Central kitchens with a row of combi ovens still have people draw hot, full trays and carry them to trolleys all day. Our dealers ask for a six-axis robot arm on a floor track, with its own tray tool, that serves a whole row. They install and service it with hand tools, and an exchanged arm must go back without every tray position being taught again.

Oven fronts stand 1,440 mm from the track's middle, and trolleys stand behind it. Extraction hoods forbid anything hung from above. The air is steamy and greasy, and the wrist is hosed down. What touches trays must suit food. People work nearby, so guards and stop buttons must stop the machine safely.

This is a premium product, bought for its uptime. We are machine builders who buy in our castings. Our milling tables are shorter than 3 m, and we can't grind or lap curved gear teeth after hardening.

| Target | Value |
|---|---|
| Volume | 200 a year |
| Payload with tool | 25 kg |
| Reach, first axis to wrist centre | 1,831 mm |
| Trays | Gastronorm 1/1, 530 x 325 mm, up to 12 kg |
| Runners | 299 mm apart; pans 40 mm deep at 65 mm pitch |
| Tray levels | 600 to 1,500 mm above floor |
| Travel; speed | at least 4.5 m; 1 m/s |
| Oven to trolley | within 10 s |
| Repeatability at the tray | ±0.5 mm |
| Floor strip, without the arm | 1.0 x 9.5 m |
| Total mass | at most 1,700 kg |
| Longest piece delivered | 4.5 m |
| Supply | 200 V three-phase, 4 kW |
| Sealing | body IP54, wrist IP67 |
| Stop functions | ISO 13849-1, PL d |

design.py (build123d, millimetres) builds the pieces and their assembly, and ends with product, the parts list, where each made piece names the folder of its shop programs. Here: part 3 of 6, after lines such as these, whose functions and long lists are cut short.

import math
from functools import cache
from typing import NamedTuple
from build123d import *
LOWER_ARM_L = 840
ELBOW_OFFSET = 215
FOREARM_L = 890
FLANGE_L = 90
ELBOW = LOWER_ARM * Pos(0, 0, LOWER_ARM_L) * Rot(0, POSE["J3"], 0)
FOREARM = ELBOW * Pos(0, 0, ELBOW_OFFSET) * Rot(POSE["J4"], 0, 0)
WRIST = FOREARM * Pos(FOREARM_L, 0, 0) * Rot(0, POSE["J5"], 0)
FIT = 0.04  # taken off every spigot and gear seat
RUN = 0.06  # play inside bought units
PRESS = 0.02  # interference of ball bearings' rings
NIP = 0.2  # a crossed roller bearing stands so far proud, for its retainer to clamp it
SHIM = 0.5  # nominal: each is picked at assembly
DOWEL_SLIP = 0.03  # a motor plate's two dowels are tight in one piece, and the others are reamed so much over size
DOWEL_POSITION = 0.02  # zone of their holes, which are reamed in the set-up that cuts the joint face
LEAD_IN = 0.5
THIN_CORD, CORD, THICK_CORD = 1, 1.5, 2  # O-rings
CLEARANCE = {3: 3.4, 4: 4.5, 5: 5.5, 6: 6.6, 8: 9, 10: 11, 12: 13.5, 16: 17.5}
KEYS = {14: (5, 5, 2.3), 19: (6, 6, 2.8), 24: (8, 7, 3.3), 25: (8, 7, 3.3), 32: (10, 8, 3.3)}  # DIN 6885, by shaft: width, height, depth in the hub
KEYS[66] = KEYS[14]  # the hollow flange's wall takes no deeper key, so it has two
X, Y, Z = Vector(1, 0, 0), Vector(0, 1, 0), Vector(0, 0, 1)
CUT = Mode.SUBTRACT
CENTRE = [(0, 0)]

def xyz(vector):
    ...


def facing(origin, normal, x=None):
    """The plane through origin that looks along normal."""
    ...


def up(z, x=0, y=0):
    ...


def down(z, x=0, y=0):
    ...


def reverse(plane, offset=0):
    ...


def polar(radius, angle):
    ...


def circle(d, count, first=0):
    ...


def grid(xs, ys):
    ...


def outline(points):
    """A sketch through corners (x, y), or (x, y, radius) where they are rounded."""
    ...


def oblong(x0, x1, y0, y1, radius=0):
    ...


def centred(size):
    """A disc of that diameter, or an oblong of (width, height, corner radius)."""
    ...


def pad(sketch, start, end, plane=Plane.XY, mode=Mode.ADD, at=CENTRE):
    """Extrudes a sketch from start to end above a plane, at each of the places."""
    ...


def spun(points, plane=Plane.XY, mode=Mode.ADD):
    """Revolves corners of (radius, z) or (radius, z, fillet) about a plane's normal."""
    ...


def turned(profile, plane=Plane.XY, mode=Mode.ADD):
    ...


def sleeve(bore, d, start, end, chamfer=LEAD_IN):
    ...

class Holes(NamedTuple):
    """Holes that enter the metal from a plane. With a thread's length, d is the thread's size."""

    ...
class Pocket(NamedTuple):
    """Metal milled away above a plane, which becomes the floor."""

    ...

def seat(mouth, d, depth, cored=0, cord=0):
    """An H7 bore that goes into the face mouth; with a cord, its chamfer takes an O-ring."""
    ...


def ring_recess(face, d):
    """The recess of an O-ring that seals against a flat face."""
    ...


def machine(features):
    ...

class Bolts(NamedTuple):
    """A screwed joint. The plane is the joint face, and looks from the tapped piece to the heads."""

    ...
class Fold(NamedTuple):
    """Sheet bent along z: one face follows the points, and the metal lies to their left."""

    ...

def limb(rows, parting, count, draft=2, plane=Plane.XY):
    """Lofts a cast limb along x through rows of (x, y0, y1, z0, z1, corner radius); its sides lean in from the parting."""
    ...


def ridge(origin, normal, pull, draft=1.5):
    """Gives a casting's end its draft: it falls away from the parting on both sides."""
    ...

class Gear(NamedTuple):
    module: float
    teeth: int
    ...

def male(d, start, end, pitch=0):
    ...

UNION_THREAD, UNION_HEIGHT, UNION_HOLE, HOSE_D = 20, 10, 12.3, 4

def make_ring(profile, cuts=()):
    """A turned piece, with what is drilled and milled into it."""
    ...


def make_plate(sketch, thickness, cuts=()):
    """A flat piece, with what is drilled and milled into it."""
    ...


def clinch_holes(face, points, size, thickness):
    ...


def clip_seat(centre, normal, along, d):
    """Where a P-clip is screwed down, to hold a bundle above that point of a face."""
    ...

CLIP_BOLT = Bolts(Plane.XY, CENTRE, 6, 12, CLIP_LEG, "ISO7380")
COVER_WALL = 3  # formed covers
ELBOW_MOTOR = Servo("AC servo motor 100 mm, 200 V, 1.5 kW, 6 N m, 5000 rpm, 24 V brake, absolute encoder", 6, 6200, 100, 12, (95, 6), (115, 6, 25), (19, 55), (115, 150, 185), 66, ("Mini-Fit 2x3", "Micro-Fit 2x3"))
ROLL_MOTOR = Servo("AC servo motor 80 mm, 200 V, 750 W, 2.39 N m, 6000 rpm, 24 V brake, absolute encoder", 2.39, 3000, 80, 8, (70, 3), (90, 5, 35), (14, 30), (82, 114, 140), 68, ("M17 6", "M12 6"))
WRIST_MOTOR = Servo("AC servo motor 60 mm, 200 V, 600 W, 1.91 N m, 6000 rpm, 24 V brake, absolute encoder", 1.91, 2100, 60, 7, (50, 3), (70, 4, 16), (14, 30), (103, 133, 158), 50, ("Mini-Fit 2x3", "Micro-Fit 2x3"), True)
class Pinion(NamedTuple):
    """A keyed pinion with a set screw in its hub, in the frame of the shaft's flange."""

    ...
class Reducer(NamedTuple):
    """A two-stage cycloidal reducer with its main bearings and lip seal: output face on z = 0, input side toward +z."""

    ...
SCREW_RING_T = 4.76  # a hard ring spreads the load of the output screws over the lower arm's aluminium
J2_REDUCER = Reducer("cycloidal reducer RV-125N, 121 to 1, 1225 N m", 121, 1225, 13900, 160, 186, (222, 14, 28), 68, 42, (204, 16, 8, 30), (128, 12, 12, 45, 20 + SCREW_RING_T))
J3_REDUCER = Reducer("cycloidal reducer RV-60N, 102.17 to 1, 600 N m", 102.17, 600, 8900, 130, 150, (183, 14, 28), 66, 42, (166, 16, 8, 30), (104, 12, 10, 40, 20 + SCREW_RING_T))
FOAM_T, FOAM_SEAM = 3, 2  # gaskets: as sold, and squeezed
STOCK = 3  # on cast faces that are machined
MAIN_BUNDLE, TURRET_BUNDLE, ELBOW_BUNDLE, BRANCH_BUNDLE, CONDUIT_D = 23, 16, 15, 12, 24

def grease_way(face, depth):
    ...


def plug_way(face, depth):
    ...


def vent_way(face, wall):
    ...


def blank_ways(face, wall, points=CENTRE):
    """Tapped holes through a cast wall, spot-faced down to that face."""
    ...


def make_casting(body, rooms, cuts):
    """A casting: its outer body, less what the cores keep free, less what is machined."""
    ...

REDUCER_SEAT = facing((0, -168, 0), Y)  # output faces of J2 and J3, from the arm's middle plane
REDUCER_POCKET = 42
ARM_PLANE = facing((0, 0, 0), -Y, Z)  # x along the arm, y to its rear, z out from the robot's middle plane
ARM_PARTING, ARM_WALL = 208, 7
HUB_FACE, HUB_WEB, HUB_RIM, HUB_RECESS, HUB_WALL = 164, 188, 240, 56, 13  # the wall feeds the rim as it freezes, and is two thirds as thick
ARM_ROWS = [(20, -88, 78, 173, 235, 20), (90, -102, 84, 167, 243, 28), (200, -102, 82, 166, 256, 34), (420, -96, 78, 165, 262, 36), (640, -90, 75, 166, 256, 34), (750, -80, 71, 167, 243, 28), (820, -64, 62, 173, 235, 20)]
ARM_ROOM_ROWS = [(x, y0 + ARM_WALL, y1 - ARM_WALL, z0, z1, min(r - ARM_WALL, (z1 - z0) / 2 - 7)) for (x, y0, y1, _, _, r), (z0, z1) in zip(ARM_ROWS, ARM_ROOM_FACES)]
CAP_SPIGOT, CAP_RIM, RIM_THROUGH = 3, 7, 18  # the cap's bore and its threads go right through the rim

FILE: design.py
class Hub(NamedTuple):
    """An end of the lower arm, and the domed cap over its screws."""

    along: float
    radius: float
    reducer: Reducer
    opening: float
    cap: float
    dome: float
    crown: float  # the flat on the dome
    outlet_angle: float  # between two screws

    @property
    def plane(self):
        return Plane(ARM_PLANE * Pos(self.along, 0))

    @property
    def floor(self):
        return reverse(self.plane, -REDUCER_SEAT.origin.Y)

    @property
    def outlet(self):
        """Where the reducer's old grease leaves."""
        return Plane(self.plane * Rot(0, 0, self.outlet_angle) * facing((self.radius - 1.6, 0, HUB_WEB - 10), X).location)

    @property
    def vent(self):
        """A plugged hole that shows whether grease has leaked into the arm."""
        return Plane(self.plane * Rot(0, 0, 75) * facing((self.radius - 0.6, 0, ARM_PARTING + 6), X).location)

    @property
    def cap_bolts(self):
        return Bolts(Plane.XY, circle((self.opening + self.cap) / 2, 4, 45), 5, 12, 4, "ISO7380")

    @property
    def cap_profile(self):
        spigot, inner = self.opening - 0.2, self.opening - 8
        dome = [(self.cap - 6, CAP_RIM), ((self.cap + self.crown) / 2, 0.85 * self.dome), (self.crown, self.dome), (0, self.dome)]
        return [(0, 5), (inner, 5), (inner, -CAP_SPIGOT), (spigot, -CAP_SPIGOT, LEAD_IN), (spigot, 0), (self.cap, 0), (self.cap, 4), *dome]

    @property
    def cuts(self):
        inside, rim = reverse(self.plane, HUB_FACE), self.plane.offset(HUB_RIM)
        return [
            Pocket(inside, 2 * self.radius, STOCK),
            seat(inside, self.reducer.output, -REDUCER_SEAT.origin.Y - HUB_FACE),
            ring_recess(self.floor, HUB_RECESS),
            Holes(self.floor, CENTRE, 12, 14),
            plug_way(self.outlet, self.radius - 5),
            vent_way(self.vent, HUB_WALL),
            Pocket(rim, self.cap + 1, 8, cored=self.opening - 10),
            Pocket(rim.offset(-RIM_THROUGH), self.opening, RIM_THROUGH, cored=self.opening - 10),
            Pocket(self.plane.offset(HUB_WEB), self.opening - 4, STOCK + 2),
            self.reducer.output_bolts.within(Plane(Pos(0, 0, self.along) * REDUCER_SEAT.location))._replace(grip=HUB_WEB + REDUCER_SEAT.origin.Y).holes(),
            self.cap_bolts.within(rim).taps(RIM_THROUGH),
        ]


SHOULDER_HUB = Hub(0, 120, J2_REDUCER, 160, 196, 18, 70, 75)
ELBOW_HUB = Hub(LOWER_ARM_L, 90, J3_REDUCER, 128, 154, 14, 108, 45)
SADDLE_SIZE, SADDLE_T = (64, 52, 12), 14
SADDLE_BOLTS = Bolts(Plane.XY, grid([-16], (-15, 15)), 6, 20, 8)
SADDLE_SEAT, SADDLE_BOSS = Plane(ARM_PLANE * Pos(134, 28, 247) * Rot(0, 0, -90)), 12
SADDLE_CLIP = clip_seat((19, 0, SADDLE_T), Z, -Y, CONDUIT_D)
CAP_CLIP = clip_seat((-44, 2, ELBOW_HUB.dome), Z, -X, CONDUIT_D)
CAP_VENT = up(13.5, -63, -26)
SADDLE_CUTS = [SADDLE_BOLTS.holes(SADDLE_T), CLIP_BOLT.within(SADDLE_CLIP).taps(SADDLE_T)]
ARM_GATE = Pocket(facing((0, -ARM_PARTING - 14, -SHOULDER_HUB.radius - 13.5), Y), (70, 30, 10), 62)  # where the gate is milled off
ARM_TOOLING = Holes(ARM_PLANE.offset(262), grid((200, 640), [10]), 8, 100)  # hold the casting on the mill, and are plugged flush after
ARM_PLUGS = [face for x, y in ARM_TOOLING.points for along, _, _, inside, outside, _ in ARM_ROWS if along == x for face in (down(inside, x, y), up(outside, x, y))]
ARM_CUTS = [
    *SHOULDER_HUB.cuts,
    *ELBOW_HUB.cuts,
    Pocket(SADDLE_SEAT, (SADDLE_SIZE[0] + 4, SADDLE_SIZE[1] + 4, 12), 8),
    SADDLE_BOLTS.within(SADDLE_SEAT).taps(SADDLE_BOSS),
    ARM_GATE,
]


@cache
def lower_arm_body():
    with BuildPart() as body:
        limb(ARM_ROWS, ARM_PARTING, 15, plane=ARM_PLANE)
        for hub in (SHOULDER_HUB, ELBOW_HUB):
            spun([(0, HUB_FACE - STOCK), (hub.radius - 2, HUB_FACE - STOCK, 6), (hub.radius, ARM_PARTING), (hub.radius - 2, HUB_RIM + STOCK, hub.radius / 5), (0, HUB_RIM + STOCK)], hub.plane)
    return body.part


@cache
def lower_arm_room():
    with BuildPart() as room:
        limb(ARM_ROOM_ROWS, ARM_PARTING, 22, plane=ARM_PLANE)
        for hub in (SHOULDER_HUB, ELBOW_HUB):
            wide, neck, lip = hub.radius - HUB_WALL, hub.opening / 2 - STOCK, HUB_RIM - 16
            spun([(0, HUB_WEB + STOCK), (wide, HUB_WEB + STOCK, 5), (wide, lip, 8), (neck, lip), (neck, HUB_RIM + 10), (0, HUB_RIM + 10)], hub.plane)
        extrude(SADDLE_SEAT * Pos(-16, 0) * centred((28, 56, 10)), -SADDLE_BOSS, taper=10, mode=CUT)
    return room.part


def make_lower_arm():
    return make_casting(lower_arm_body(), [lower_arm_room()], [ARM_TOOLING, *ARM_CUTS])


def hub_cap_cuts(hub):
    return [hub.cap_bolts.holes(hub.dome), CLIP_BOLT.within(CAP_CLIP).taps(hub.dome - 5) if hub is ELBOW_HUB else plug_way(CAP_VENT, 13)]


def make_hub_cap(hub):
    return make_ring(hub.cap_profile, hub_cap_cuts(hub))


def make_screw_ring(hub):
    bolts, d = hub.reducer.output_bolts, hub.reducer.output_bolt[0]
    return make_plate(centred(hub.opening - 5) - centred(d - 30), SCREW_RING_T, [bolts._replace(plane=Plane.XY, grip=SCREW_RING_T).holes()])


def make_saddle():
    return make_plate(centred(SADDLE_SIZE), SADDLE_T, SADDLE_CUTS)


# ---------------------------------------------------------------- What J4, J5 and J6 share
# Each has its frame on the housing's face

PASSAGE = 57
ROLL_BEARING, WRIST_BEARING = (80, 120, 16), (70, 100, 13)  # crossed rollers: bore, outside, width
ROLL_SEAL, WRIST_SEAL, TAIL_SEAL = (90, 110, 8), (80, 95, 7), (62, 70, 5)
SEAL_LEAD_IN = 2.5
GEAR_SEAT, NUT_THREAD, NUT_PITCH, NUT_D, NUT_T = 66, 65, 1.5, 73, 8
RELIEF_D, RELIEF_W = 62.6, 2.65
NUT = [(NUT_THREAD, -NUT_T), (NUT_D, -NUT_T, 0.3), (NUT_D, 0, 0.3), (NUT_THREAD, 0)]
NUT_SLOTS = [Pocket(Plane(down(2 - NUT_T) * Rot(0, 0, angle) * Pos(NUT_D / 2 - 2, 0)), (14, 5, 2.5), 2) for angle in (0, 90, 180, 270)]
GEAR_KEY_L = 16  # 73 MPa on the flanks at J6's peak
HYPOID_D, HYPOID_INSIDE, HYPOID_OFFSET, HYPOID_GAP = 104, 82, 31, 7.5  # gap: the ring's face to the pinion's axis
PINION_TIP, PINION_PITCH, PINION_ROOT, PINION_NECK = 19, 17, 14.5, (14.4, 2)  # neck: diameter, fillet
HYPOID_FLANK, HYPOID_BACKLASH = 30, 0.06  # each ring is shimmed until it has 3 to 4 minutes of play
HYPOID_ROOT_D, HYPOID_SHIFT = 1.587, 0.27  # the ring's gaps are wider by the shift, and the pinion's narrower, so that their round root lies under the working depth
# Along the pinion, from the ring's axis
HYPOID_MESH, PINION_THREAD, PINION_JOURNAL, PINION_BEARING = 36.5, (31, 47), 57, 68
WRIST_PINION = Pinion(Gear(1, 28, -30, -18), 14, 25, -6, 4)
WRIST_WHEEL = Gear(1, 44, -29.5, -18.5)
SPUR_RATIO = WRIST_WHEEL.teeth / WRIST_PINION.gear.teeth
SPUR_CENTRES = (WRIST_WHEEL.pitch_d + WRIST_PINION.gear.pitch_d) / 2
SHAFT_TURN = Rot(0, 0, 180 / WRIST_WHEEL.teeth)
MOTOR_PLATE_T, SPUR_POCKET = 17, 15
# At 70 N m a pinion pushes or pulls with 1.9 kN. At half of that and a quarter of top speed, the 7202 B lasts 22,000 h and the 32004 X 70,000 h.
TAIL_BEARING, NOSE_BEARING, CROSS_BEARING = (15, 35, 11), (20, 42, 15), (25, 42, 9)
NOSE_CUP, NOSE_SHOULDER = 12, 36  # the cup's width, and the bore of the shoulder that it is pressed against


class Hypoid(NamedTuple):
    """A high-ratio hypoid pair: a pinion like a worm, and a ring with curved teeth on its face."""

    teeth: int
    starts: int
    lead: float
    hand: int  # of the pinion: 1 is right

    @property
    def ratio(self):
        return self.teeth / self.starts

    def gap(self, height, ring=False):
        """The width of a gap in pinion or ring, so high above the pitch surface."""
        return (self.lead / self.starts + HYPOID_BACKLASH) / 2 + (HYPOID_SHIFT if ring else -HYPOID_SHIFT) + 2 * height * math.tan(math.radians(HYPOID_FLANK))


J4_HYPOID, J5_HYPOID, J6_HYPOID = Hypoid(48, 1, 4.5, 1), Hypoid(48, 1, 4.5, -1), Hypoid(52, 2, 9, -1)


class RingTeeth(NamedTuple):
    """The gaps in a hypoid ring's face, whose x runs beside the pinion, toward its bearings. Their roots are fully rounded."""

    pair: Hypoid
    plane: Plane

    @property
    def apex(self):
        """How deep the flanks would meet."""
        return self.pair.gap(PINION_PITCH / 2 - HYPOID_GAP, ring=True) / 2 / math.tan(math.radians(HYPOID_FLANK))

    def arcs(self):
        """The gaps' middle lines: where the pinion's thread passes as the two roll."""
        roll, side = self.pair.ratio * self.pair.lead / 360, self.pair.hand
        trace = [Vector(HYPOID_MESH + step, side * HYPOID_OFFSET).rotate(Axis.Z, side * step / roll) for step in (-6, 0, 6)]
        middle = Edge.make_three_point_arc(*trace).arc_center
        arc = Edge.make_three_point_arc(*[middle + (trace[1] - middle).rotate(Axis.Z, side * angle) for angle in (-22, 0, 16)])
        return [Rot(0, 0, 360 * k / self.pair.teeth) * arc for k in range(self.pair.teeth)]

    def cut(self):
        arc, half = self.arcs()[0], (self.apex + 0.2) * math.tan(math.radians(HYPOID_FLANK))
        with BuildPart() as gap:
            sweep(Plane(arc @ 0, x_dir=Z, z_dir=arc % 0) * outline([(-self.apex, 0, HYPOID_ROOT_D / 2), (0.2, -half), (0.2, half)]), arc)
        with Locations(self.plane), PolarLocations(0, self.pair.teeth):
            add(gap.part, mode=CUT)


def ring_teeth(pair, ring, face, shaft):
    """The teeth on a face of the ring that stands in that frame, in mesh with the pinion of that shaft."""
    return RingTeeth(pair, facing(face.origin, face.z_dir, Plane(ring.inverse() * shaft).z_dir))

class PinionShaft(NamedTuple):
    """A hypoid pinion in one piece with its spur wheel and both journals; z = 0 is the motor's flange."""

    pair: Hypoid
    reach: float  # to the ring's axis
    toward: float  # the angle at which the ring lies

    @property
    def thread(self):
        return [along - self.reach for along in PINION_THREAD]

    @property
    def neck(self):
        return self.thread[1], PINION_JOURNAL - self.reach

    @property
    def nose(self):
        return PINION_BEARING - self.reach

    @property
    def journals(self):
        return (TAIL_BEARING[0] + PRESS / 2, -MOTOR_PLATE_T, TAIL_BEARING[2] - MOTOR_PLATE_T - 0.5), (NOSE_BEARING[0] + PRESS / 2, self.neck[1], self.nose + NOSE_BEARING[2])

    @property
    def profile(self):
        ((tail, _, end), (nose, start, shoulder)), wheel = self.journals, WRIST_WHEEL
        return [
            (0, end), (tail, end, LEAD_IN), (tail, -MOTOR_PLATE_T), (21, -MOTOR_PLATE_T), (21, wheel.end), (wheel.tip_d, wheel.end, 0.3), (wheel.tip_d, wheel.start, 0.3),
            (26, wheel.start), (26, shoulder), (nose, shoulder), (nose, start + 1), (PINION_TIP, start), (PINION_TIP, self.thread[0], LEAD_IN), (0, self.thread[0]),
        ]

    @property
    def groove_z(self):
        """Where the middle of a groove crosses +x."""
        pair = self.pair
        return HYPOID_MESH - self.reach + pair.lead * (0.5 / pair.starts - pair.hand * (self.toward - SHAFT_TURN.orientation.Z) / 360)


class Retainer(NamedTuple):
    """Clamps a crossed roller bearing's outer ring and carries its lip seal."""

    d: float
    thickness: float
    seal: tuple
    bolts: Bolts

    @property
    def profile(self):
        _, bore, width = self.seal
        floor = self.thickness - width
        return [(bore - 6, 0, 0.3), (self.d, 0, 0.3), (self.d, self.thickness, 1), (bore, self.thickness, LEAD_IN), (bore, floor), (bore - 6, floor)]

    @property
    def cuts(self):
        return [self.bolts.holes(self.thickness)]


ROLL_RETAINER = Retainer(150, 11, ROLL_SEAL, Bolts(Plane.XY, circle(134, 8, 22.5), 5, 16, 5.5))
WRIST_RETAINER = Retainer(122, 9, WRIST_SEAL, Bolts(Plane.XY, circle(109, 8, 22.5), 4, 12, 4.5))


def make_retainer(retainer):
    return make_ring(retainer.profile, retainer.cuts)


def make_spindle_nut():
    return make_ring(NUT, NUT_SLOTS)


def seal_land(d, end):
    """A ground land, from its end down to the bearing, with a lead-in for the seal's lip."""
    return [(d, end), (d, SEAL_LEAD_IN), (d - SEAL_LEAD_IN, 0)]


def journal(bearing, pilot):
    """A bearing's journal, tight in the inner ring and short of its width, and the pilot of the ring gear that clamps it."""
    d, _, width = bearing
    return [(d + PRESS / 2, 0), (d + PRESS / 2, NIP - width, LEAD_IN), (pilot - FIT / 2, NIP - width)]


def spindle_neck(bearing, clamped):
    """Journal, gear seat, relief and thread, from the bearing's front face back."""
    d, _, width = bearing
    shoulder, gear_seat = 0.5 - width - clamped, GEAR_SEAT + PRESS
    return [
        (d, 0), (d, 0.3 - width, LEAD_IN), (gear_seat, 0.3 - width), (gear_seat, shoulder),
        (RELIEF_D, shoulder), (RELIEF_D, shoulder - RELIEF_W), (NUT_THREAD, shoulder - RELIEF_W), (NUT_THREAD, shoulder - NUT_T - 1, 1),
    ]


def tail(start, end):
    """The end of the passage, with the land and lead-in for a tail seal."""
    return [(TAIL_SEAL[0], start), (TAIL_SEAL[0], end + SEAL_LEAD_IN), (TAIL_SEAL[0] - SEAL_LEAD_IN, end), (PASSAGE, end, LEAD_IN)]


def spindle_thread(neck):
    return male(NUT_THREAD, neck[-2][1], neck[-1][1], NUT_PITCH)


def key_seats(neck):
    """The floors of two keyseats, next to the thread."""
    return [Plane(Rot(0, 0, angle) * facing((GEAR_SEAT / 2 - 3, 0, neck[3][1] + GEAR_KEY_L / 2 + 0.5), X).location) for angle in (0, 180)]


def keyseats(neck):
    return [Pocket(floor, (KEYS[GEAR_SEAT][0], GEAR_KEY_L, KEYS[GEAR_SEAT][0] / 2), 3) for floor in key_seats(neck)]


def make_gear_key():
    width, height, _ = KEYS[GEAR_SEAT]
    return make_plate(centred((width, GEAR_KEY_L, width / 2)), height)


class RingGear(NamedTuple):
    """A hypoid ring that is screwed to a spindle's end, and clamps the bearing's inner ring. Its ground back, on z = 0, lies on the shim that sets the backlash."""

    bore: float
    height: float
    web: float
    bolts: Bolts  # twelve M4 hold 220 N m by friction
    teeth: RingTeeth

    @property
    def screw_circle(self):
        return 2 * self.bolts.points[0][0]

    @property
    def back(self):
        return self.bore + 29

    @property
    def profile(self):
        rim = [(HYPOID_D, -4, LEAD_IN), (HYPOID_D, -self.height, LEAD_IN), (HYPOID_INSIDE, -self.height), (HYPOID_INSIDE, -self.web)]
        return [(self.bore, 0, LEAD_IN), (self.back, 0), (self.back, -4), *rim, (self.bore, -self.web, LEAD_IN)]

    @property
    def cuts(self):
        return [self.bolts._replace(grip=self.web).holes(), self.teeth]


def make_ring_gear(ring):
    return make_ring(ring.profile, ring.cuts)


def make_drive_shaft(shaft):
    pair, (tip, end), (neck_d, fillet_r) = shaft.pair, shaft.thread, PINION_NECK
    section = [(d / 2, pair.gap((d - PINION_PITCH) / 2) / 2) for d in (PINION_ROOT, PINION_TIP + 0.4)]
    with BuildPart() as groove:
        sweep(Plane.XZ * outline(section + [(r, -z) for r, z in section[::-1]]), Edge.make_helix(pair.lead, pair.lead, PINION_PITCH / 2, lefthand=pair.hand < 0), is_frenet=True)
    turns = [shaft.groove_z + k * pair.lead / pair.starts for k in range(-6, 6)]
    with BuildPart() as pinion:
        turned(shaft.profile)
        spun([(neck_d / 2, shaft.neck[0], fillet_r), (neck_d / 2, shaft.neck[1], fillet_r), (PINION_TIP, shaft.neck[1]), (PINION_TIP, shaft.neck[0])], mode=CUT)
        for z in turns:
            if tip - pair.lead - 2 < z < end + 2:
                add((Pos(0, 0, z) * groove.part).split(down(shaft.neck[1] - fillet_r)), mode=CUT)
        WRIST_WHEEL.cut()
    return pinion.part


@cache
def make_taper_bearing(outer):
    """The cup of the nose bearing, with its back on z = 0, or the cone with its rollers."""
    bore, d, width = NOSE_BEARING
    narrow, wide = NOSE_SHOULDER - 3, d - 3
    cup = [(narrow + RUN, 0), (d, 0, 0.6), (d, NOSE_CUP, 0.3), (wide + RUN, NOSE_CUP)]
    cone = [(bore, 0, 0.3), (narrow, 0), (wide, NOSE_CUP), (narrow - 3, NOSE_CUP + 1), (narrow - 3, width), (bore, width, 0.6)]
    return make_ring(cup if outer else cone)


def spur_case_cuts(motor, axis, shaft, depth=0):
    """What a housing has for one spur pair and its shaft's nose bearing; the planes are those of the motor's flange."""
    face, cup, clear = axis.offset(-MOTOR_PLATE_T), shaft.nose + NOSE_CUP + 1, NOSE_BEARING[1] + 2
    return [
        Holes(face, CENTRE, 24, depth or -MOTOR_PLATE_T - shaft.thread[0], sink=(NOSE_SHOULDER, 2 - MOTOR_PLATE_T - shaft.nose), tip=180),
        Holes(face, CENTRE, clear, -MOTOR_PLATE_T - cup, sink=(WRIST_WHEEL.tip_d + 1.5, SPUR_POCKET)),
        Pocket(motor.offset(-MOTOR_PLATE_T - SPUR_POCKET), WRIST_PINION.gear.tip_d + 4, SPUR_POCKET),
        Pocket(axis.offset(shaft.nose), NOSE_BEARING[1] - 2 * PRESS, NOSE_CUP + 1, NOSE_SHOULDER, seat=True, lead=0),  # the cup's own chamfer leads it in
    ]


def motor_plate_cuts(servo, motor, shaft):
    """What a motor plate has for one motor and the tail bearing beside it, whose outer ring slides in against its shim."""
    return [
        seat(motor, servo.spigot[0], servo.spigot[1] + 0.4),
        Pocket(motor.offset(-MOTOR_PLATE_T - 0.5), WRIST_PINION.gear.tip_d + 1, MOTOR_PLATE_T - 2),
        seat(reverse(shaft, -MOTOR_PLATE_T), TAIL_BEARING[1], TAIL_BEARING[2] + SHIM),
    ]


def dowel_holes(plane, points, d, depth):
    """Reamed holes into a face, at points given in space."""
    return Holes(plane, [tuple(plane.to_local_coords(Vector(p)))[:2] for p in points], d, depth + 1, ream=True)


def dowel_tolerances(cuts):
    """A piece's two dowel holes, held closely to each other and square to the joint face."""
    holes = next(cut for cut in cuts if isinstance(cut, Holes) and cut.ream)
    (x, y), axes = holes.points[0], [xyz(holes.plane.from_local_coords((*p, -holes.depth / 2))) for p in holes.points]
    face = xyz(holes.plane.from_local_coords((x, y + holes.d, 0)))
    return {"datums": [face, *axes], "features": [{"at": axis, "size": "H7", "position": DOWEL_POSITION} for axis in axes]}


# ---------------------------------------------------------------- Elbow, J3 and J4

ELBOW_SIDE = facing((0, 0, 0), -Y)  # the parting: x along the forearm, y toward J4, z toward the lower arm
ELBOW_R, ELBOW_FRONT, ELBOW_CORNER, ELBOW_WALL, ELBOW_RIM = 101, 150, 48, 10, 2
J3_CASE_FACE = reverse(REDUCER_SEAT, J3_REDUCER.flange[2])
J3_MOTOR_SEAT = facing((0, -74, 0), Y)
# The bridge from the tub to J4's housing spreads along the tub's wall and is blended into it
ELBOW_BRIDGE = [(76, 86, 4), (134, 35, 8), (254, 150, 20), (254, 205, 8), (152, 205, 8), (152, 150, 20), (126, 112, 40)]
BRIDGE_DEPTH, BRIDGE_EDGE_R, BRIDGE_ROOT_R = 62, 4, 8
ELBOW_STRUT = [(125, -92, 4), (228, -40, 30), (256, 60, 60), (256, 170, 4), (125, 120, 4)]
# A pier fills the tub's corner behind the bridge, and a shelf ties it to the reducer's boss, whose idle corners are cored out
PIER_X, PIER_Z, PIER_FLARE, PIER_SHELF = 100, 36, 15, 12
PIER_HAUNCH = (70, 20)  # along the tub's upper wall, and in from its outside
ELBOW_PIER = [(PIER_X - PIER_HAUNCH[0], ELBOW_R), (PIER_X, ELBOW_R - PIER_HAUNCH[1], 8), (PIER_X, PIER_Z, 24), (ELBOW_FRONT - PIER_FLARE, PIER_Z, 8), (ELBOW_FRONT, PIER_Z - PIER_FLARE), (ELBOW_FRONT, ELBOW_R)]
ELBOW_BOSS_D, ELBOW_BOSS_ROOT = 188, 50  # behind its root the boss is one with the tub's wall
ROLL_AXIS = facing((0, 0, ELBOW_OFFSET), X)
J4_FACE, J4_REAR = ROLL_AXIS.offset(259), reverse(ROLL_AXIS, 146)
J4_HOUSING = [(0, 140), (66, 140), (106, 150, 10), (77, 266), (0, 266)]
J4_ROOM = [(0, 140), (51, 140), (51, 163), (90, 163, 6), (70, 234, 6), (51, 234), (51, 266), (0, 266)]
J4_RING_H, J4_RING_WEB, J4_PILOT = 20, 10, 64
J4_PINION_X = J4_FACE.origin.X - ROLL_BEARING[2] - SHIM - J4_RING_H - HYPOID_GAP
J4_PAD_Y, CARTRIDGE_T = 104, 22
J4_SHAFT = facing((J4_PINION_X, J4_PAD_Y + CARTRIDGE_T + MOTOR_PLATE_T, ELBOW_OFFSET - HYPOID_OFFSET), Y, -Z)
J4_DRIVE = PinionShaft(J4_HYPOID, J4_SHAFT.origin.Y, -90)
SPINDLE_SEAT = facing((J4_FACE.origin.X, 0, 0), X)
J4_RING_SEAT = SPINDLE_SEAT.offset(-ROLL_BEARING[2] - SHIM)
J4_RING = RingGear(
    J4_PILOT, J4_RING_H, J4_RING_WEB, Bolts(down(0), circle(72, 12), 4, 20, J4_RING_WEB + 3),
    ring_teeth(J4_HYPOID, FOREARM * J4_RING_SEAT.location, down(-J4_RING_H), ELBOW * J4_SHAFT.location),
)
J4_MOTOR_AT = facing((SPUR_CENTRES, 0, 0), Z, Y)  # this, and the cartridge's sizes, in the frame of J4's shaft
J4_MOTOR_SEAT = Plane(J4_SHAFT * J4_MOTOR_AT.location)
CARTRIDGE = (-38, 78, -42, 42, 8)
CARTRIDGE_NOSE = (52, 42)
CARTRIDGE_FOOT = -MOTOR_PLATE_T - CARTRIDGE_T
CARTRIDGE_BOLTS = Bolts(up(CARTRIDGE_FOOT), grid((-18, 28), (-28, 28)), 6, 25, 14)
J4_PLATE_BOLTS = Bolts(up(-MOTOR_PLATE_T), grid([-30], (-14, 14)), 5, 16, 6.5)
J4_MOTOR_BOLTS = ROLL_MOTOR.bolts.within(J4_MOTOR_AT.offset(-MOTOR_PLATE_T))._replace(grip=ROLL_MOTOR.flange + MOTOR_PLATE_T)
PLATE_DOWEL = (5, 12)
J4_DOWELS = [(-30, 33, -MOTOR_PLATE_T), (-30, -33, -MOTOR_PLATE_T)]
CARTRIDGE_CUTS = [
    *spur_case_cuts(J4_MOTOR_AT, Plane.XY, J4_DRIVE, CARTRIDGE_T + CARTRIDGE_NOSE[1] + 0.5),
    CARTRIDGE_BOLTS.holes(CARTRIDGE_T),
    J4_PLATE_BOLTS.taps(),
    J4_MOTOR_BOLTS.taps(),
    dowel_holes(up(-MOTOR_PLATE_T), J4_DOWELS, PLATE_DOWEL[0], PLATE_DOWEL[1] / 2),
]
J4_PLATE_CUTS = [
    *motor_plate_cuts(ROLL_MOTOR, J4_MOTOR_AT, Plane.XY),
    J4_PLATE_BOLTS.holes(MOTOR_PLATE_T),
    J4_MOTOR_BOLTS._replace(grip=MOTOR_PLATE_T).holes(),
    dowel_holes(down(-MOTOR_PLATE_T), J4_DOWELS, PLATE_DOWEL[0] + DOWEL_SLIP, PLATE_DOWEL[1] / 2 + 1),
]
ROOT_FLANGE, ROOT_PILOT = (124, 13, 27), 70  # flange: diameter, from, to
ROOT_BOLTS = Bolts(down(ROOT_FLANGE[2]), circle(106, 10), 6, 20, 7.5)
J4_SPINDLE = [
    (PASSAGE, ROOT_FLANGE[2] + 3, LEAD_IN), (ROOT_PILOT - 3 * FIT, ROOT_FLANGE[2] + 3, LEAD_IN), (ROOT_PILOT - 3 * FIT, ROOT_FLANGE[2]), (ROOT_FLANGE[0], ROOT_FLANGE[2], LEAD_IN),
    (ROOT_FLANGE[0], ROOT_FLANGE[1], LEAD_IN), *seal_land(ROLL_SEAL[0], ROOT_FLANGE[1]), *journal(ROLL_BEARING, J4_PILOT), (J4_PILOT - FIT / 2, -ROLL_BEARING[2] - 5, LEAD_IN), (PASSAGE, -ROLL_BEARING[2] - 5, LEAD_IN),
]
J4_SPINDLE_CUTS = [ROOT_BOLTS.holes(ROOT_FLANGE[2] - ROOT_FLANGE[1]), J4_RING.bolts.within(up(NIP - ROLL_BEARING[2])).taps()]
TAIL_PIPE_END = -103.5  # on the ring's screws, it leads the passage out through the gear case
TAIL_PIPE = [
    (PASSAGE, -5.5, LEAD_IN), (J4_PILOT - FIT, -5.5, LEAD_IN), (J4_PILOT - FIT, -J4_RING_WEB), (80, -J4_RING_WEB, 0.3), (80, -J4_RING.bolts.grip, 0.3), *tail(-J4_RING.bolts.grip, TAIL_PIPE_END),
]
TAIL_PIPE_HOLES = J4_RING.bolts.holes()._replace(depth=3.5)
J4_COVER_T, J4_COVER_BORE, J4_COVER_SEAL = 8, 110, -1
J4_COVER = [(66, -4), (J4_COVER_BORE - 3 * FIT, -4, LEAD_IN), (J4_COVER_BORE - 3 * FIT, 0), (138, 0, 0.3), (138, J4_COVER_T, 1), (TAIL_SEAL[1], J4_COVER_T, LEAD_IN), (TAIL_SEAL[1], J4_COVER_SEAL), (66, J4_COVER_SEAL)]
J4_COVER_BOLTS = Bolts(Plane.XY, circle(124, 6), 5, 16, J4_COVER_T)
ROLL_BRACKET_FOLD = Fold([(-55, 0), (-12, 0), (-12, 62)], 3.04, 3)
ROLL_BRACKET_W = 60
ROLL_BRACKET_PLACE = facing((0, 0, J4_COVER_T), -Y).location  # on J4's rear cover
ROLL_BRACKET_BOLTS = Bolts(facing((-45, 0, 0), Y), grid([0], (-10, 10)), 5, 10, ROLL_BRACKET_FOLD.thickness, "ISO7380")
ROLL_CLIP = clip_seat((-12, 48, 0), X, Y, BRANCH_BUNDLE)
ROLL_BRACKET_HOLE = clinch_holes(ROLL_CLIP, CENTRE, CLIP_BOLT.size, ROLL_BRACKET_FOLD.thickness)
J4_OUTLET = up(J4_COVER_T, 45)
J4_COVER_CUTS = [J4_COVER_BOLTS.holes(), plug_way(J4_OUTLET, 14), ROLL_BRACKET_BOLTS.within(Plane(ROLL_BRACKET_PLACE)).taps()._replace(depth=10.3)]
CONDUIT_GLAND = facing((ELBOW_FRONT - 3, -58, 12), X)
ELBOW_GLAND = facing((82, -36, ELBOW_R - 2.5), Z)  # the sleeves end at its pot, in which the leads are spread apart and cast in resin
ELBOW_DRAIN = facing((ELBOW_FRONT - 3, -58, -42), X)  # in the wall that is the tub's floor when the arm is parked
ELBOW_NIPPLES = [facing((0, -99, 2.5 - ELBOW_R), -Z), Plane(ROLL_AXIS * facing((0, 93.5, 200), Y).location)]
ELBOW_BLANK_FACE, ELBOW_BLANKS = down(1.5 - ELBOW_R, 0, -14), grid((6, 50, 72), [0])
ELBOW_COVER_POST, ELBOW_COVER_R, ELBOW_COVER_DRAFT = 60, 26, 3
ELBOW_COVER_SEAT = facing((0, -ELBOW_RIM, 0), Y)
ELBOW_COVER_H = J3_MOTOR_SEAT.origin.Y + ELBOW_MOTOR.ends[1] + ELBOW_COVER_POST + ELBOW_RIM
ELBOW_COVER_HOLES = Holes(up(ELBOW_COVER_H + COVER_WALL), ELBOW_MOTOR.cover_taps.points, CLEARANCE[6], COVER_WALL + 2)

ELBOW_CUTS = [
    Pocket(J3_CASE_FACE, 220, STOCK, cored=138),
    seat(J3_CASE_FACE, J3_REDUCER.body, REDUCER_POCKET, cored=84),
    J3_REDUCER.case_bolts.within(REDUCER_SEAT).taps(),
    Holes(facing((192, -18, -12), -Y), CENTRE, 46, 20),
    Pocket(Plane(ELBOW_COVER_SEAT * Pos((ELBOW_FRONT - ELBOW_R) / 2, 0)), (ELBOW_FRONT + ELBOW_R + 4, 2 * ELBOW_R + 4, ELBOW_CORNER), ELBOW_RIM + 1),
    Pocket(J3_MOTOR_SEAT, 144, STOCK + 1, cored=84),
    seat(J3_MOTOR_SEAT, ELBOW_MOTOR.spigot[0], 25, cored=84, cord=CORD),
    ELBOW_MOTOR.bolts.within(J3_MOTOR_SEAT).taps(),
    Pocket(Plane(J4_SHAFT * Pos(10, 0, CARTRIDGE_FOOT)), (104, 92, 10), 6),
    seat(J4_SHAFT.offset(CARTRIDGE_FOOT), CARTRIDGE_NOSE[0], CARTRIDGE_NOSE[1] + 10, cord=CORD),
    CARTRIDGE_BOLTS.within(J4_SHAFT).taps(),
    Pocket(J4_FACE.offset(-NIP), 170, 5, cored=98, free=True),
    Pocket(J4_FACE.offset(-33), 108, 33, cored=98),
    seat(J4_FACE, ROLL_BEARING[1], ROLL_BEARING[2], cored=106, cord=CORD),
    ROLL_RETAINER.bolts.within(J4_FACE).taps(),
    Holes(CONDUIT_GLAND.offset(4), CENTRE, 32, 22, 18, (46, 4), fine=1.5),
    Holes(ELBOW_DRAIN.offset(4), CENTRE, 12, 22, 17, (22, 4), fine=1.5),
    Pocket(J4_REAR, 142, 5, cored=98),
    seat(J4_REAR, J4_COVER_BORE, 19, cored=98, cord=CORD),
    J4_COVER_BOLTS.within(J4_REAR).taps(),
    Holes(ELBOW_GLAND.offset(4), CENTRE, 25, 28, 24, (38, 4), fine=1.5),
    grease_way(ELBOW_NIPPLES[0], 28),
    grease_way(ELBOW_NIPPLES[1], 22),
    blank_ways(ELBOW_BLANK_FACE, ELBOW_WALL, ELBOW_BLANKS),
]


def elbow_outline(inset=0):
    r = ELBOW_R - inset
    return outline([(-r, -r, r), (ELBOW_FRONT - inset, -r, ELBOW_CORNER - inset), (ELBOW_FRONT - inset, r, ELBOW_CORNER - inset), (-r, r, r)])


@cache
def elbow_body():
    with BuildPart() as housing:
        spun(J4_HOUSING, ROLL_AXIS)
        ridge(J4_REAR.offset(4.5).origin, -X, Y)
        ridge(J4_FACE.offset(4.5).origin, X, Y)
    with BuildPart() as bridge:
        extrude(ELBOW_SIDE * outline(ELBOW_BRIDGE), BRIDGE_DEPTH, taper=2)
        fillet(bridge.edges().group_by(Axis.Y)[0], BRIDGE_EDGE_R)
    with BuildPart() as body:
        extrude(ELBOW_SIDE * elbow_outline(), STOCK - J3_CASE_FACE.origin.Y, taper=1.3)
        fillet(body.edges().group_by(Axis.Y)[0], 8)
        add(bridge.part)
        fillet([edge for edge in body.edges(Select.NEW) if edge.center().Y < -1], BRIDGE_ROOT_R)
        extrude(ELBOW_SIDE * outline(ELBOW_STRUT), 16, taper=3)
        add(housing.part)
        extrude(J4_SHAFT.offset(-J4_SHAFT.origin.Y) * oblong(-36, 44, -42, 42, 16), J4_PAD_Y + STOCK, taper=2)
    return body.part


@cache
def elbow_rooms():
    """The motor's tub with the reducer's pocket, and the gear case of J4."""
    depth = -J3_MOTOR_SEAT.origin.Y - STOCK
    with BuildPart() as tub:
        extrude(ELBOW_SIDE * elbow_outline(ELBOW_WALL), -J3_CASE_FACE.origin.Y - ELBOW_WALL, taper=1.3)
        for boss in (centred(ELBOW_BOSS_D), oblong(-ELBOW_R, ELBOW_BOSS_ROOT, -ELBOW_R, ELBOW_R)):
            pad(boss, depth, 150, ELBOW_SIDE, CUT)
        pad(outline(ELBOW_PIER), 0, depth + PIER_SHELF, ELBOW_SIDE, CUT)
        pad(oblong(0, ELBOW_FRONT, PIER_Z, ELBOW_R), depth, depth + PIER_SHELF, ELBOW_SIDE, CUT)
        spun([(0, STOCK), (72, STOCK), (71, STOCK - REDUCER_POCKET, 4), (44, STOCK - REDUCER_POCKET), (44, -75), (0, -75)], J3_CASE_FACE)
    with BuildPart() as gear_case:
        spun(J4_ROOM, ROLL_AXIS)
    return tub.part, gear_case.part


def make_elbow():
    return make_casting(elbow_body(), elbow_rooms(), ELBOW_CUTS)


def elbow_cover_form(wall=0, skirt=0):
    flare = skirt * math.tan(math.radians(ELBOW_COVER_DRAFT))
    with BuildPart() as form:
        extrude(up(-skirt) * elbow_outline(8 - wall - flare), ELBOW_COVER_H + wall + skirt, taper=ELBOW_COVER_DRAFT)
        fillet(form.edges().group_by(Axis.Z)[-1], ELBOW_COVER_R + wall)
    return form.part


def make_elbow_cover():
    with BuildPart() as cover:
        add(elbow_cover_form(COVER_WALL))
        add(elbow_cover_form(), mode=CUT)
        split(bisect_by=up(FOAM_SEAM))
        ELBOW_COVER_HOLES.cut()
    return cover.part


def make_j4_spindle():
    return make_ring(J4_SPINDLE, J4_SPINDLE_CUTS)


def make_tail_pipe():
    return make_ring(TAIL_PIPE, [TAIL_PIPE_HOLES])


def make_j4_cover():
    return make_ring(J4_COVER, J4_COVER_CUTS)


def make_cartridge():
    """The removable housing of J4's pinion shaft."""
    d, length = CARTRIDGE_NOSE
    with BuildPart() as cartridge:
        pad(oblong(*CARTRIDGE), CARTRIDGE_FOOT, -MOTOR_PLATE_T)
        turned([(0, 0), (d - FIT, 0), (d - FIT, -length, LEAD_IN), (0, -length)], up(CARTRIDGE_FOOT))
        machine(CARTRIDGE_CUTS)
    return cartridge.part


def make_j4_motor_plate():
    with BuildPart() as plate:
        pad(oblong(*CARTRIDGE), -MOTOR_PLATE_T, 0)
        machine(J4_PLATE_CUTS)
    return plate.part


def make_roll_bracket():
    """Holds the wrist's cables on the axis of J4."""
    with BuildPart() as bracket:
        pad(ROLL_BRACKET_FOLD.section(), -ROLL_BRACKET_W / 2, ROLL_BRACKET_W / 2)
        machine([ROLL_BRACKET_BOLTS.holes(), ROLL_BRACKET_HOLE])
    return bracket.part


# ---------------------------------------------------------------- Forearm

FOREARM_ROOT, FOREARM_NOSE = J4_FACE.origin.X + ROOT_FLANGE[2], 718
# Along the forearm, wrist side, free side, half height, corner radius
FOREARM_ROWS = [(280, -64, 64, 64, 61), (300, -66, 66, 65, 61), (320, -98, 68, 68, 56), (345, -127, 70, 72, 44), (390, -137, 71, 74, 34), (500, -139, 70, 74, 32),
                (595, -140, 64, 74, 30), (620, -140, 48, 74, 28), (640, -140, 10, 75, 25), (660, -140, -22, 77, 22), (685, -140, -30, 80, 20), (724, -140, -30, 81, 20)]
FOREARM_ROOM_ROWS = [(312, -56, 56, 56, 50), (336, -103, 61, 62, 44), (360, -123, 63, 65, 34), (395, -130, 64, 66, 27), (500, -132, 63, 66, 25),
                     (590, -133, 57, 66, 23), (614, -133, 42, 66, 21), (633, -133, 6, 67, 18), (654, -133, -27, 69, 15), (692, -131, -38, 73, 13)]
WRIST_JOINT = (-140, -30, -81, 81, 20)  # outline of the joint to the wrist, in y and z
J5_SHAFT, J6_SHAFT = [facing((FOREARM_NOSE, y, z), -X) for y, z in ((-109, HYPOID_OFFSET), (-113, -HYPOID_OFFSET))]
J5_MOTOR_SEAT, J6_MOTOR_SEAT = [Plane(shaft * Pos(SPUR_CENTRES, 0)) for shaft in (J5_SHAFT, J6_SHAFT)]
J5_DRIVE, J6_DRIVE = PinionShaft(J5_HYPOID, FOREARM_L - FOREARM_NOSE, 0), PinionShaft(J6_HYPOID, FOREARM_L - FOREARM_NOSE, 180)
NOSE_FACE = facing((FOREARM_NOSE, 0, 0), X)
WRIST_BOLT_Y, WRIST_BOLT_Z = (-118, -52), 73  # a straight driver passes the wrist
WRIST_BOLTS = Bolts(NOSE_FACE, grid(WRIST_BOLT_Y, (-WRIST_BOLT_Z, WRIST_BOLT_Z)), 6, 50, 36)
WRIST_DOWEL, WRIST_DOWELS = (5, 28), [(FOREARM_NOSE, -36, 0), (FOREARM_NOSE, -133, 0)]
HATCH = facing((482, -35, -72), -Z)
HATCH_SIZE, HATCH_OPENING, HATCH_T = (196, 140, 24), (166, 110, 14), 3.04
HATCH_BOLTS = Bolts(Plane.XY, grid((-70, 0, 70), (-62.5, 62.5)), 4, 10, HATCH_T, "ISO7380")
HATCH_UNION = up(HATCH_T, 62, 22)
# A tube, bonded in at both ends, walls the passage off from the motors
LINER_D, LINER_WALL, LINER_BOND, LINER_X, LINER_MITRE = 60.325, 1.6, 0.1, (FOREARM_ROOT + 3, 651), 35
LINER_WINDOW = Pocket(facing((520, PASSAGE / 2 - 4, 0), Y), (60, 20, 10), 6)
LINER_EXIT = facing(LINER_WINDOW.plane.offset(5).origin, Vector(*polar(1, 25)), Z)

FOREARM_CUTS = [
    Pocket(HATCH, (HATCH_SIZE[0] + 2, HATCH_SIZE[1] + 2, HATCH_SIZE[2]), 3),
    Pocket(HATCH.offset(-10), HATCH_OPENING, 10, cored=96),
    HATCH_BOLTS.within(HATCH).taps(7),
    Pocket(facing((FOREARM_ROOT, 0, 0), -X), 140, 6, cored=46, free=True),
    Pocket(facing((FOREARM_ROOT + 28, 0, 0), -X), LINER_D + 2 * LINER_BOND, 28, cored=46),
    seat(facing((FOREARM_ROOT, 0, 0), -X), ROOT_PILOT, 4, cored=PASSAGE),
    ROOT_BOLTS.within(SPINDLE_SEAT).taps(),
    Pocket(Plane(NOSE_FACE * Pos(-85, 0)), (120, 172), 6, free=True),
    Pocket(Plane(NOSE_FACE * Pos(-75, 0, -28)), (67, 126, 7), 28),
    *[Pocket(NOSE_FACE.offset(-depth), LINER_D + 2 * LINER_BOND, 52) for depth in (52, 104)],
    WRIST_BOLTS.taps(),
    dowel_holes(NOSE_FACE, WRIST_DOWELS, WRIST_DOWEL[0] + DOWEL_SLIP, 7),
]


def symmetric(rows):
    return [(x, y0, y1, -half, half, r) for x, y0, y1, half, r in rows]


@cache
def forearm_body():
    with BuildPart() as body:
        limb(symmetric(FOREARM_ROWS), 0, 30, draft=2.6)
        ridge((FOREARM_ROOT - 5, 0, 0), -X, Z)
        ridge((FOREARM_NOSE + 5, 0, 0), X, Z)
    return body.part


@cache
def forearm_room():
    with BuildPart() as room:
        limb(symmetric(FOREARM_ROOM_ROWS), 0, 44)
        pad(centred(50), FOREARM_ROWS[0][0], 320, Plane.YZ)
        pad(centred((HATCH_OPENING[0] - 6, HATCH_OPENING[1] - 6, 12)), -14, 3, HATCH)
    return room.part


def make_forearm():
    return make_casting(forearm_body(), [forearm_room()], FOREARM_CUTS)


def make_liner():
    with BuildPart() as liner:
        pad(centred(LINER_D) - centred(LINER_D - 2 * LINER_WALL), LINER_X[0], LINER_X[1] + LINER_D, Plane.YZ)
        split(bisect_by=Plane((LINER_X[1], 0, 0), z_dir=(*polar(1, LINER_MITRE), 0)), keep=Keep.BOTTOM)
        LINER_WINDOW.cut()
    return liner.part


def make_liner_grommet():
    """An oblique grommet with a lip on each side of the tube's wall; the leads are potted into it."""
    length, width, corner = LINER_WINDOW.size
    with BuildPart() as grommet:
        pad(centred(LINER_D + 6) - centred(PASSAGE - 4), *LINER_X, Plane.YZ)
        pad(centred((length + 6, width + 6, corner + 3)), -10, 20, LINER_WINDOW.plane, Mode.INTERSECT)
        add(make_liner(), mode=CUT)
        pad(centred(BRANCH_BUNDLE), -length, length, LINER_EXIT, CUT)
    return grommet.part


def make_hatch():
    return make_plate(centred(HATCH_SIZE), HATCH_T, [HATCH_BOLTS.holes(), Holes(HATCH_UNION, CENTRE, UNION_HOLE, HATCH_T)])


# ---------------------------------------------------------------- Wrist, J5 and J6

SIDE_PLANE = facing((0, 0, 0), -Y)  # x along the forearm, z out along J5
SIDE_ARM_START, SIDE_ARM_PARTING = FOREARM_NOSE + MOTOR_PLATE_T, 104
# Along the forearm, half width, inside, outside, corner radius
SIDE_ARM_ROWS = [(729, 82, 30, 140, 20), (754, 81, 31, 140, 20), (770, 73, 52, 140, 20), (792, 62, 74, 140, 20), (825, 59, 80, 139, 18), (880, 57, 82, 128, 16)]
SIDE_ROOM_ROWS = [(721, 44, 60, 126, 14), (748, 44, 60, 126, 14), (774, 36, 78, 126, 14), (798, 12, 90, 122, 9), (856, 12, 94, 116, 9)]
SIDE_HUB_R, SIDE_HUB_OUTSIDE = 66, 131
J5_FACE = facing((0, -76, 0), Y)  # this and the following, from the wrist's centre
J5_REAR = facing((0, -SIDE_HUB_OUTSIDE, 0), -Y)
J6_FACE = facing((73, 0, 0), X)
WRIST_CENTRE = up(0, FOREARM_L)
J5_RING_H, J5_RING_WEB, J5_PILOT = 12, 9, 50
J5_RING_SEAT = J5_FACE.offset(-WRIST_BEARING[2] - SHIM)
J5_RING = RingGear(
    J5_PILOT, J5_RING_H, J5_RING_WEB, Bolts(down(0), circle(60, 12), 4, 16, J5_RING_WEB),
    ring_teeth(J5_HYPOID, WRIST * J5_RING_SEAT.location, down(-J5_RING_H), FOREARM * J5_SHAFT.location),
)
WRIST_R, WRIST_ROOM, WRIST_REAR, WRIST_INSIDE = 61, 96, 21, 27
HUB_FLANGE = (10, 18)
WRIST_SIDE = reverse(J5_FACE, HUB_FLANGE[1])
J5_HUB_END = -34
CROSS_BEARING_Z = (11, J5_HUB_END)
CROSS_SEAT = CROSS_BEARING[1] - PRESS
J5_HUB = [
    (CROSS_SEAT, HUB_FLANGE[1] + 4, LEAD_IN), (WRIST_ROOM - FIT, HUB_FLANGE[1] + 4, LEAD_IN), (WRIST_ROOM - FIT, HUB_FLANGE[1]), (2 * WRIST_R, HUB_FLANGE[1], 0.3), (2 * WRIST_R, HUB_FLANGE[0], LEAD_IN),
    *seal_land(WRIST_SEAL[0], HUB_FLANGE[0]), *journal(WRIST_BEARING, J5_PILOT), (J5_PILOT - FIT / 2, J5_HUB_END, LEAD_IN), (CROSS_SEAT, J5_HUB_END, LEAD_IN), (CROSS_SEAT, J5_HUB_END + CROSS_BEARING[2]),
    (37, J5_HUB_END + CROSS_BEARING[2]), (37, CROSS_BEARING_Z[0]), (CROSS_SEAT, CROSS_BEARING_Z[0]),
]
WRIST_BODY_BOLTS = Bolts(up(HUB_FLANGE[1]), [polar(54, 90 + 36 * k) for k in range(6)], 5, 35, 27.5)
J5_HUB_CUTS = [WRIST_BODY_BOLTS.taps(HUB_FLANGE[1] - HUB_FLANGE[0]), J5_RING.bolts.within(up(NIP - WRIST_BEARING[2])).taps()]
CROSS_SLEEVE = sleeve(CROSS_BEARING[0] + 0.2, 30, J5_HUB_END + CROSS_BEARING[2], CROSS_BEARING_Z[0], 0.3)

MITRE_MODULE, MITRE_TEETH, MITRE_FACE = 2.5, 36, 8
MITRE_BACKLASH = 0.02  # off each gear's teeth: the pair is shimmed to 4 minutes of play
MITRE_R = MITRE_MODULE * MITRE_TEETH / 2
MITRE_FRONT, MITRE_BACK = 39.5, J6_FACE.origin.X - WRIST_BEARING[2]
CROSS_AXIS = Plane(SIDE_PLANE * Rot(0, 0, 180 / MITRE_TEETH))
J6_RING_Z = (-J5_FACE.origin.Y - J5_HUB_END, HYPOID_GAP - J6_SHAFT.origin.Y, 128)  # along the cross shaft: hub, face, back
J6_RING_BORE, J6_RING_HUB, J6_RING_RECESS = CROSS_BEARING[0] - PRESS, 39, 3
J6_RING = [
    (J6_RING_BORE, J6_RING_Z[0] + SHIM, LEAD_IN), (32.4, J6_RING_Z[0] + SHIM), (J6_RING_HUB, J6_RING_Z[0] + 2), *[(d, J6_RING_Z[1] + J6_RING_RECESS) for d in (J6_RING_HUB, HYPOID_INSIDE)],
    (HYPOID_INSIDE, J6_RING_Z[1]), (HYPOID_D, J6_RING_Z[1], LEAD_IN), (HYPOID_D, J6_RING_Z[2], LEAD_IN), (J6_RING_BORE, J6_RING_Z[2], LEAD_IN),
]
J6_RING_TEETH = ring_teeth(J6_HYPOID, WRIST * CROSS_AXIS.location, down(J6_RING_Z[1]), FOREARM * J6_SHAFT.location)
CROSS_WASHER = (6.6, 32, 2.5)
CROSS_BOLT = Bolts(up(J6_RING_Z[2] - 0.5), CENTRE, 6, 16, CROSS_WASHER[2] + 0.5, "ISO7380")
J6_NECK = spindle_neck(WRIST_BEARING, MITRE_BACK - MITRE_FRONT)
FLANGE_T = FLANGE_L - J6_FACE.origin.X
TOOL_FLANGE = [(PASSAGE, FLANGE_T, 0.8), (WRIST_SEAL[0] - 2 * LEAD_IN, FLANGE_T), *seal_land(WRIST_SEAL[0], FLANGE_T - LEAD_IN), *J6_NECK, *tail(J6_NECK[-1][1], WRIST_REAR - J6_FACE.origin.X)]
FORK_T, FORK_PILOT, FORK_DOWEL_OUT = 9.53, 2, 4
FORK_BOLTS = Bolts(Plane.XY, circle(69, 8, 22.5), 5, 16, FORK_T - FORK_PILOT)
FORK_DOWEL_AT = [polar(34.5, 90)]
TOOL_FLANGE_CUTS = [FORK_BOLTS.within(up(FLANGE_T)).taps(), Holes(up(FLANGE_T), FORK_DOWEL_AT, PLATE_DOWEL[0], PLATE_DOWEL[1] - FORK_DOWEL_OUT + 1, ream=True), *keyseats(J6_NECK)]
# A GN 1/1 tray (EN 631) goes into oven and trolley by its 325 side, and hangs by its rim on runners 299 apart. The fork is 297 wide, and 16.5 high over its stops,
# where 40 pans at a pitch of 65 leave 25. The tray stands on the tines
TRAY_BASE, TRAY_HEEL = (290, 495), 100  # the tray's body under its rim, with 2 of play; its distance from J6, at which the wrist stays outside the rack
TRAY_DRAW, TRAY_LIFT = 560, 18  # lift: 4 of room over the stops, their 7, 4 of sag, and 3 off the runners

FORK_W, FORK_TINE, FORK_WING, FORK_TIP = 190, 36, 24, 16  # across both tines; a tine and a wing at their roots; both at their tips
PEG_D, PEG_H, PEG_SHANK = 12, 7, 8
PEG_Y = (TRAY_HEEL - PEG_D / 2, TRAY_HEEL + TRAY_BASE[1] + PEG_D / 2)
PEG = [(0, -PEG_H), (PEG_D, -PEG_H, 1.5), (PEG_D, 0), (PEG_SHANK - 0.1, 0), (PEG_SHANK - 0.1, FORK_T, LEAD_IN), (0, FORK_T)]
PEG_HOLES = Holes(up(FORK_T), grid([side * (FORK_W - FORK_TINE) / 2 for side in (-1, 1)], PEG_Y), PEG_SHANK, FORK_T + 1)
TRAY_CHEEK_L, TRAY_CHEEK_T = 32, 3.42
TRAY_CHEEK_SEATS = [facing((side * TRAY_BASE[0] / 2, sum(PEG_Y) / 2, 0), X * side, Y * side) for side in (-1, 1)]
FORK_SEAT = seat(down(0), WRIST_SEAL[0], FORK_PILOT, cored=PASSAGE)
FORK_CUTS = [PEG_HOLES, FORK_SEAT, FORK_BOLTS.within(up(FORK_PILOT)).holes(), dowel_holes(up(FORK_T), FORK_DOWEL_AT, PLATE_DOWEL[0], FORK_T)]
WRIST_COVER_BORE = HYPOID_D + 4
WRIST_COVER = [(0, 5), (WRIST_COVER_BORE - 6, 5), (WRIST_COVER_BORE - 6, -2), (WRIST_COVER_BORE - FIT, -2, LEAD_IN), (WRIST_COVER_BORE - FIT, 0), (129, 0), (129, 4, 1), (108, 4), (98, 9), (0, 9)]
WRIST_COVER_BOLTS = Bolts(Plane.XY, circle(119, 6), 4, 10, 4, "ISO7380")

WRIST_PLATE_CUTS = [
    *motor_plate_cuts(WRIST_MOTOR, J5_MOTOR_SEAT, J5_SHAFT),
    *motor_plate_cuts(WRIST_MOTOR, J6_MOTOR_SEAT, J6_SHAFT),
    *[WRIST_MOTOR.bolts.within(motor).taps() for motor in (J5_MOTOR_SEAT, J6_MOTOR_SEAT)],
    WRIST_BOLTS._replace(grip=MOTOR_PLATE_T).holes(),
    dowel_holes(NOSE_FACE.offset(MOTOR_PLATE_T), WRIST_DOWELS, WRIST_DOWEL[0] + DOWEL_SLIP, MOTOR_PLATE_T + 1),
]
SIDE_FRONT, SIDE_REAR = [Plane(WRIST_CENTRE * face.location) for face in (J5_FACE, J5_REAR)]
WRIST_INLET, WRIST_OUTLET = facing((FOREARM_L + SIDE_HUB_R - 0.5, -SIDE_ARM_PARTING, 0), X), facing((42, WRIST_R, 0), Y)  # grease passes through the cross shaft's bearings


def wrist_bolt_notches(y, out):
    return [Pocket(facing((FOREARM_NOSE + WRIST_BOLTS.grip + 18, y, side * (WRIST_BOLT_Z + 8)), out).offset(-7), (36, 38, 5), 30) for side in (-1, 1)]


SIDE_ARM_CUTS = [
    plug_way(WRIST_INLET, 14),
    Pocket(SIDE_REAR, 2 * SIDE_HUB_R + 2, 9),
    seat(SIDE_REAR, WRIST_COVER_BORE, 39, cored=80, cord=THIN_CORD),
    WRIST_COVER_BOLTS.within(SIDE_REAR).taps(),
    *wrist_bolt_notches(WRIST_BOLT_Y[0], -Y),
    Pocket(SIDE_FRONT.offset(-NIP), 2 * SIDE_HUB_R + 4, STOCK + 1, cored=80),
    Pocket(SIDE_FRONT.offset(-17), 92, 17, cored=80),
    seat(SIDE_FRONT, WRIST_BEARING[1], WRIST_BEARING[2], cored=90, cord=THIN_CORD),
    WRIST_RETAINER.bolts.within(SIDE_FRONT).taps(),
    *wrist_bolt_notches(WRIST_BOLT_Y[1], Y),
    Pocket(facing((SIDE_ARM_START, -85, 0), -X), (124, 176), 6, free=True),
    *spur_case_cuts(J5_MOTOR_SEAT, J5_SHAFT, J5_DRIVE),
    *spur_case_cuts(J6_MOTOR_SEAT, J6_SHAFT, J6_DRIVE),
    Holes(facing((SIDE_ARM_START, 0, 0), -X), WRIST_BOLTS.points, CLEARANCE[6], WRIST_BOLTS.grip - MOTOR_PLATE_T + 1),
    dowel_holes(facing((SIDE_ARM_START, 0, 0), -X), WRIST_DOWELS, WRIST_DOWEL[0], 6),
]
WRIST_SEAL_SEAT = seat(facing((28, 0, 0), X), TAIL_SEAL[1], 6, cored=58)
WRIST_BODY_CUTS = [
    Pocket(J6_FACE.offset(-NIP), 2 * WRIST_R + 4, 5, cored=58, free=True),
    Pocket(facing((28, 0, 0), X), WRIST_ROOM - 1, J6_FACE.origin.X - 28, cored=58),
    seat(J6_FACE, WRIST_BEARING[1], WRIST_BEARING[2], cored=WRIST_ROOM - 3, cord=THIN_CORD),
    WRIST_SEAL_SEAT,
    Pocket(facing((WRIST_REAR - 4, 0, 0), X), 65, 5, cored=58),
    WRIST_RETAINER.bolts.within(J6_FACE).taps(),
    Pocket(WRIST_SIDE, 2 * WRIST_R + 2, 6),
    seat(WRIST_SIDE, WRIST_ROOM, 20.7, cord=THIN_CORD),
    plug_way(WRIST_OUTLET, 16),
    WRIST_BODY_BOLTS.within(J5_FACE).holes(-WRIST_SIDE.origin.Y - WRIST_INSIDE),
]


def make_wrist_motor_plate():
    with BuildPart() as plate:
        pad(oblong(*WRIST_JOINT), 0, MOTOR_PLATE_T, NOSE_FACE)
        machine(WRIST_PLATE_CUTS)
    return plate.part


@cache
def side_arm_body():
    inside, outside = -J5_FACE.origin.Y - STOCK, SIDE_HUB_OUTSIDE + STOCK + 1
    with BuildPart() as body:
        limb([(x, -half, half, z0, z1, r) for x, half, z0, z1, r in SIDE_ARM_ROWS], SIDE_ARM_PARTING, 16, draft=1.5, plane=SIDE_PLANE)
        ridge((SIDE_ARM_START - 5, -SIDE_ARM_PARTING, 0), -X, Y)
        spun([(0, inside), (SIDE_HUB_R - 1, inside, 3), (SIDE_HUB_R, SIDE_ARM_PARTING), (SIDE_HUB_R - 1, outside, 3), (0, outside)], Plane(SIDE_PLANE * Pos(FOREARM_L, 0)))
    return body.part


def side_arm_room():
    with BuildPart() as room:
        pad(centred(84), 70, 140, SIDE_PLANE, at=[(FOREARM_L, 0)])
        limb([(x, -half, half, z0, z1, r) for x, half, z0, z1, r in SIDE_ROOM_ROWS], SIDE_ARM_PARTING, 14, plane=SIDE_PLANE)
    return room.part


def make_side_arm():
    return make_casting(side_arm_body(), [side_arm_room()], SIDE_ARM_CUTS)


@cache
def wrist_body():
    side, front = -WRIST_SIDE.origin.Y + STOCK + 1, J6_FACE.origin.X + STOCK + 1
    with BuildPart() as flange:
        spun([(0, WRIST_INSIDE - 0.2), (WRIST_R, WRIST_INSIDE - 0.2, 4), (WRIST_R, side + 1), (0, side + 1)], SIDE_PLANE)
        ridge((0, -WRIST_INSIDE, 0), Y, Z)
        ridge((0, -side, 0), -Y, Z)
    with BuildPart() as body:
        spun([(0, WRIST_REAR - 2.2), (WRIST_R + 0.5, WRIST_REAR - 2.2, 12), (WRIST_R + 0.5, front + 1), (0, front + 1)], Plane.YZ)
        ridge((WRIST_REAR - 2, 0, 0), -X, Z)
        ridge((front, 0, 0), X, Z)
        add(flange.part)
    return body.part


def wrist_room():
    with BuildPart() as room:
        turned([(0, 10), (50, 10), (PASSAGE - 1, 18), (PASSAGE - 1, 85), (0, 85)], Plane.YZ)
    return room.part


def make_wrist_body():
    return make_casting(wrist_body(), [wrist_room()], WRIST_BODY_CUTS)


def make_j5_hub():
    return make_ring(J5_HUB, J5_HUB_CUTS)


def make_cross_sleeve():
    return make_ring(CROSS_SLEEVE)


def make_wrist_cover():
    return make_ring(WRIST_COVER, [WRIST_COVER_BOLTS.holes()])


def make_tool_flange():
    return make_ring(TOOL_FLANGE, TOOL_FLANGE_CUTS)


def mitre_point(height, side=0, scale=1):
    """A point of a tooth on the back cone, so high above the pitch cone; the apex is the origin."""
    step = height / math.sqrt(2)
    return Vector(MITRE_R + step, side, MITRE_R - step) * scale
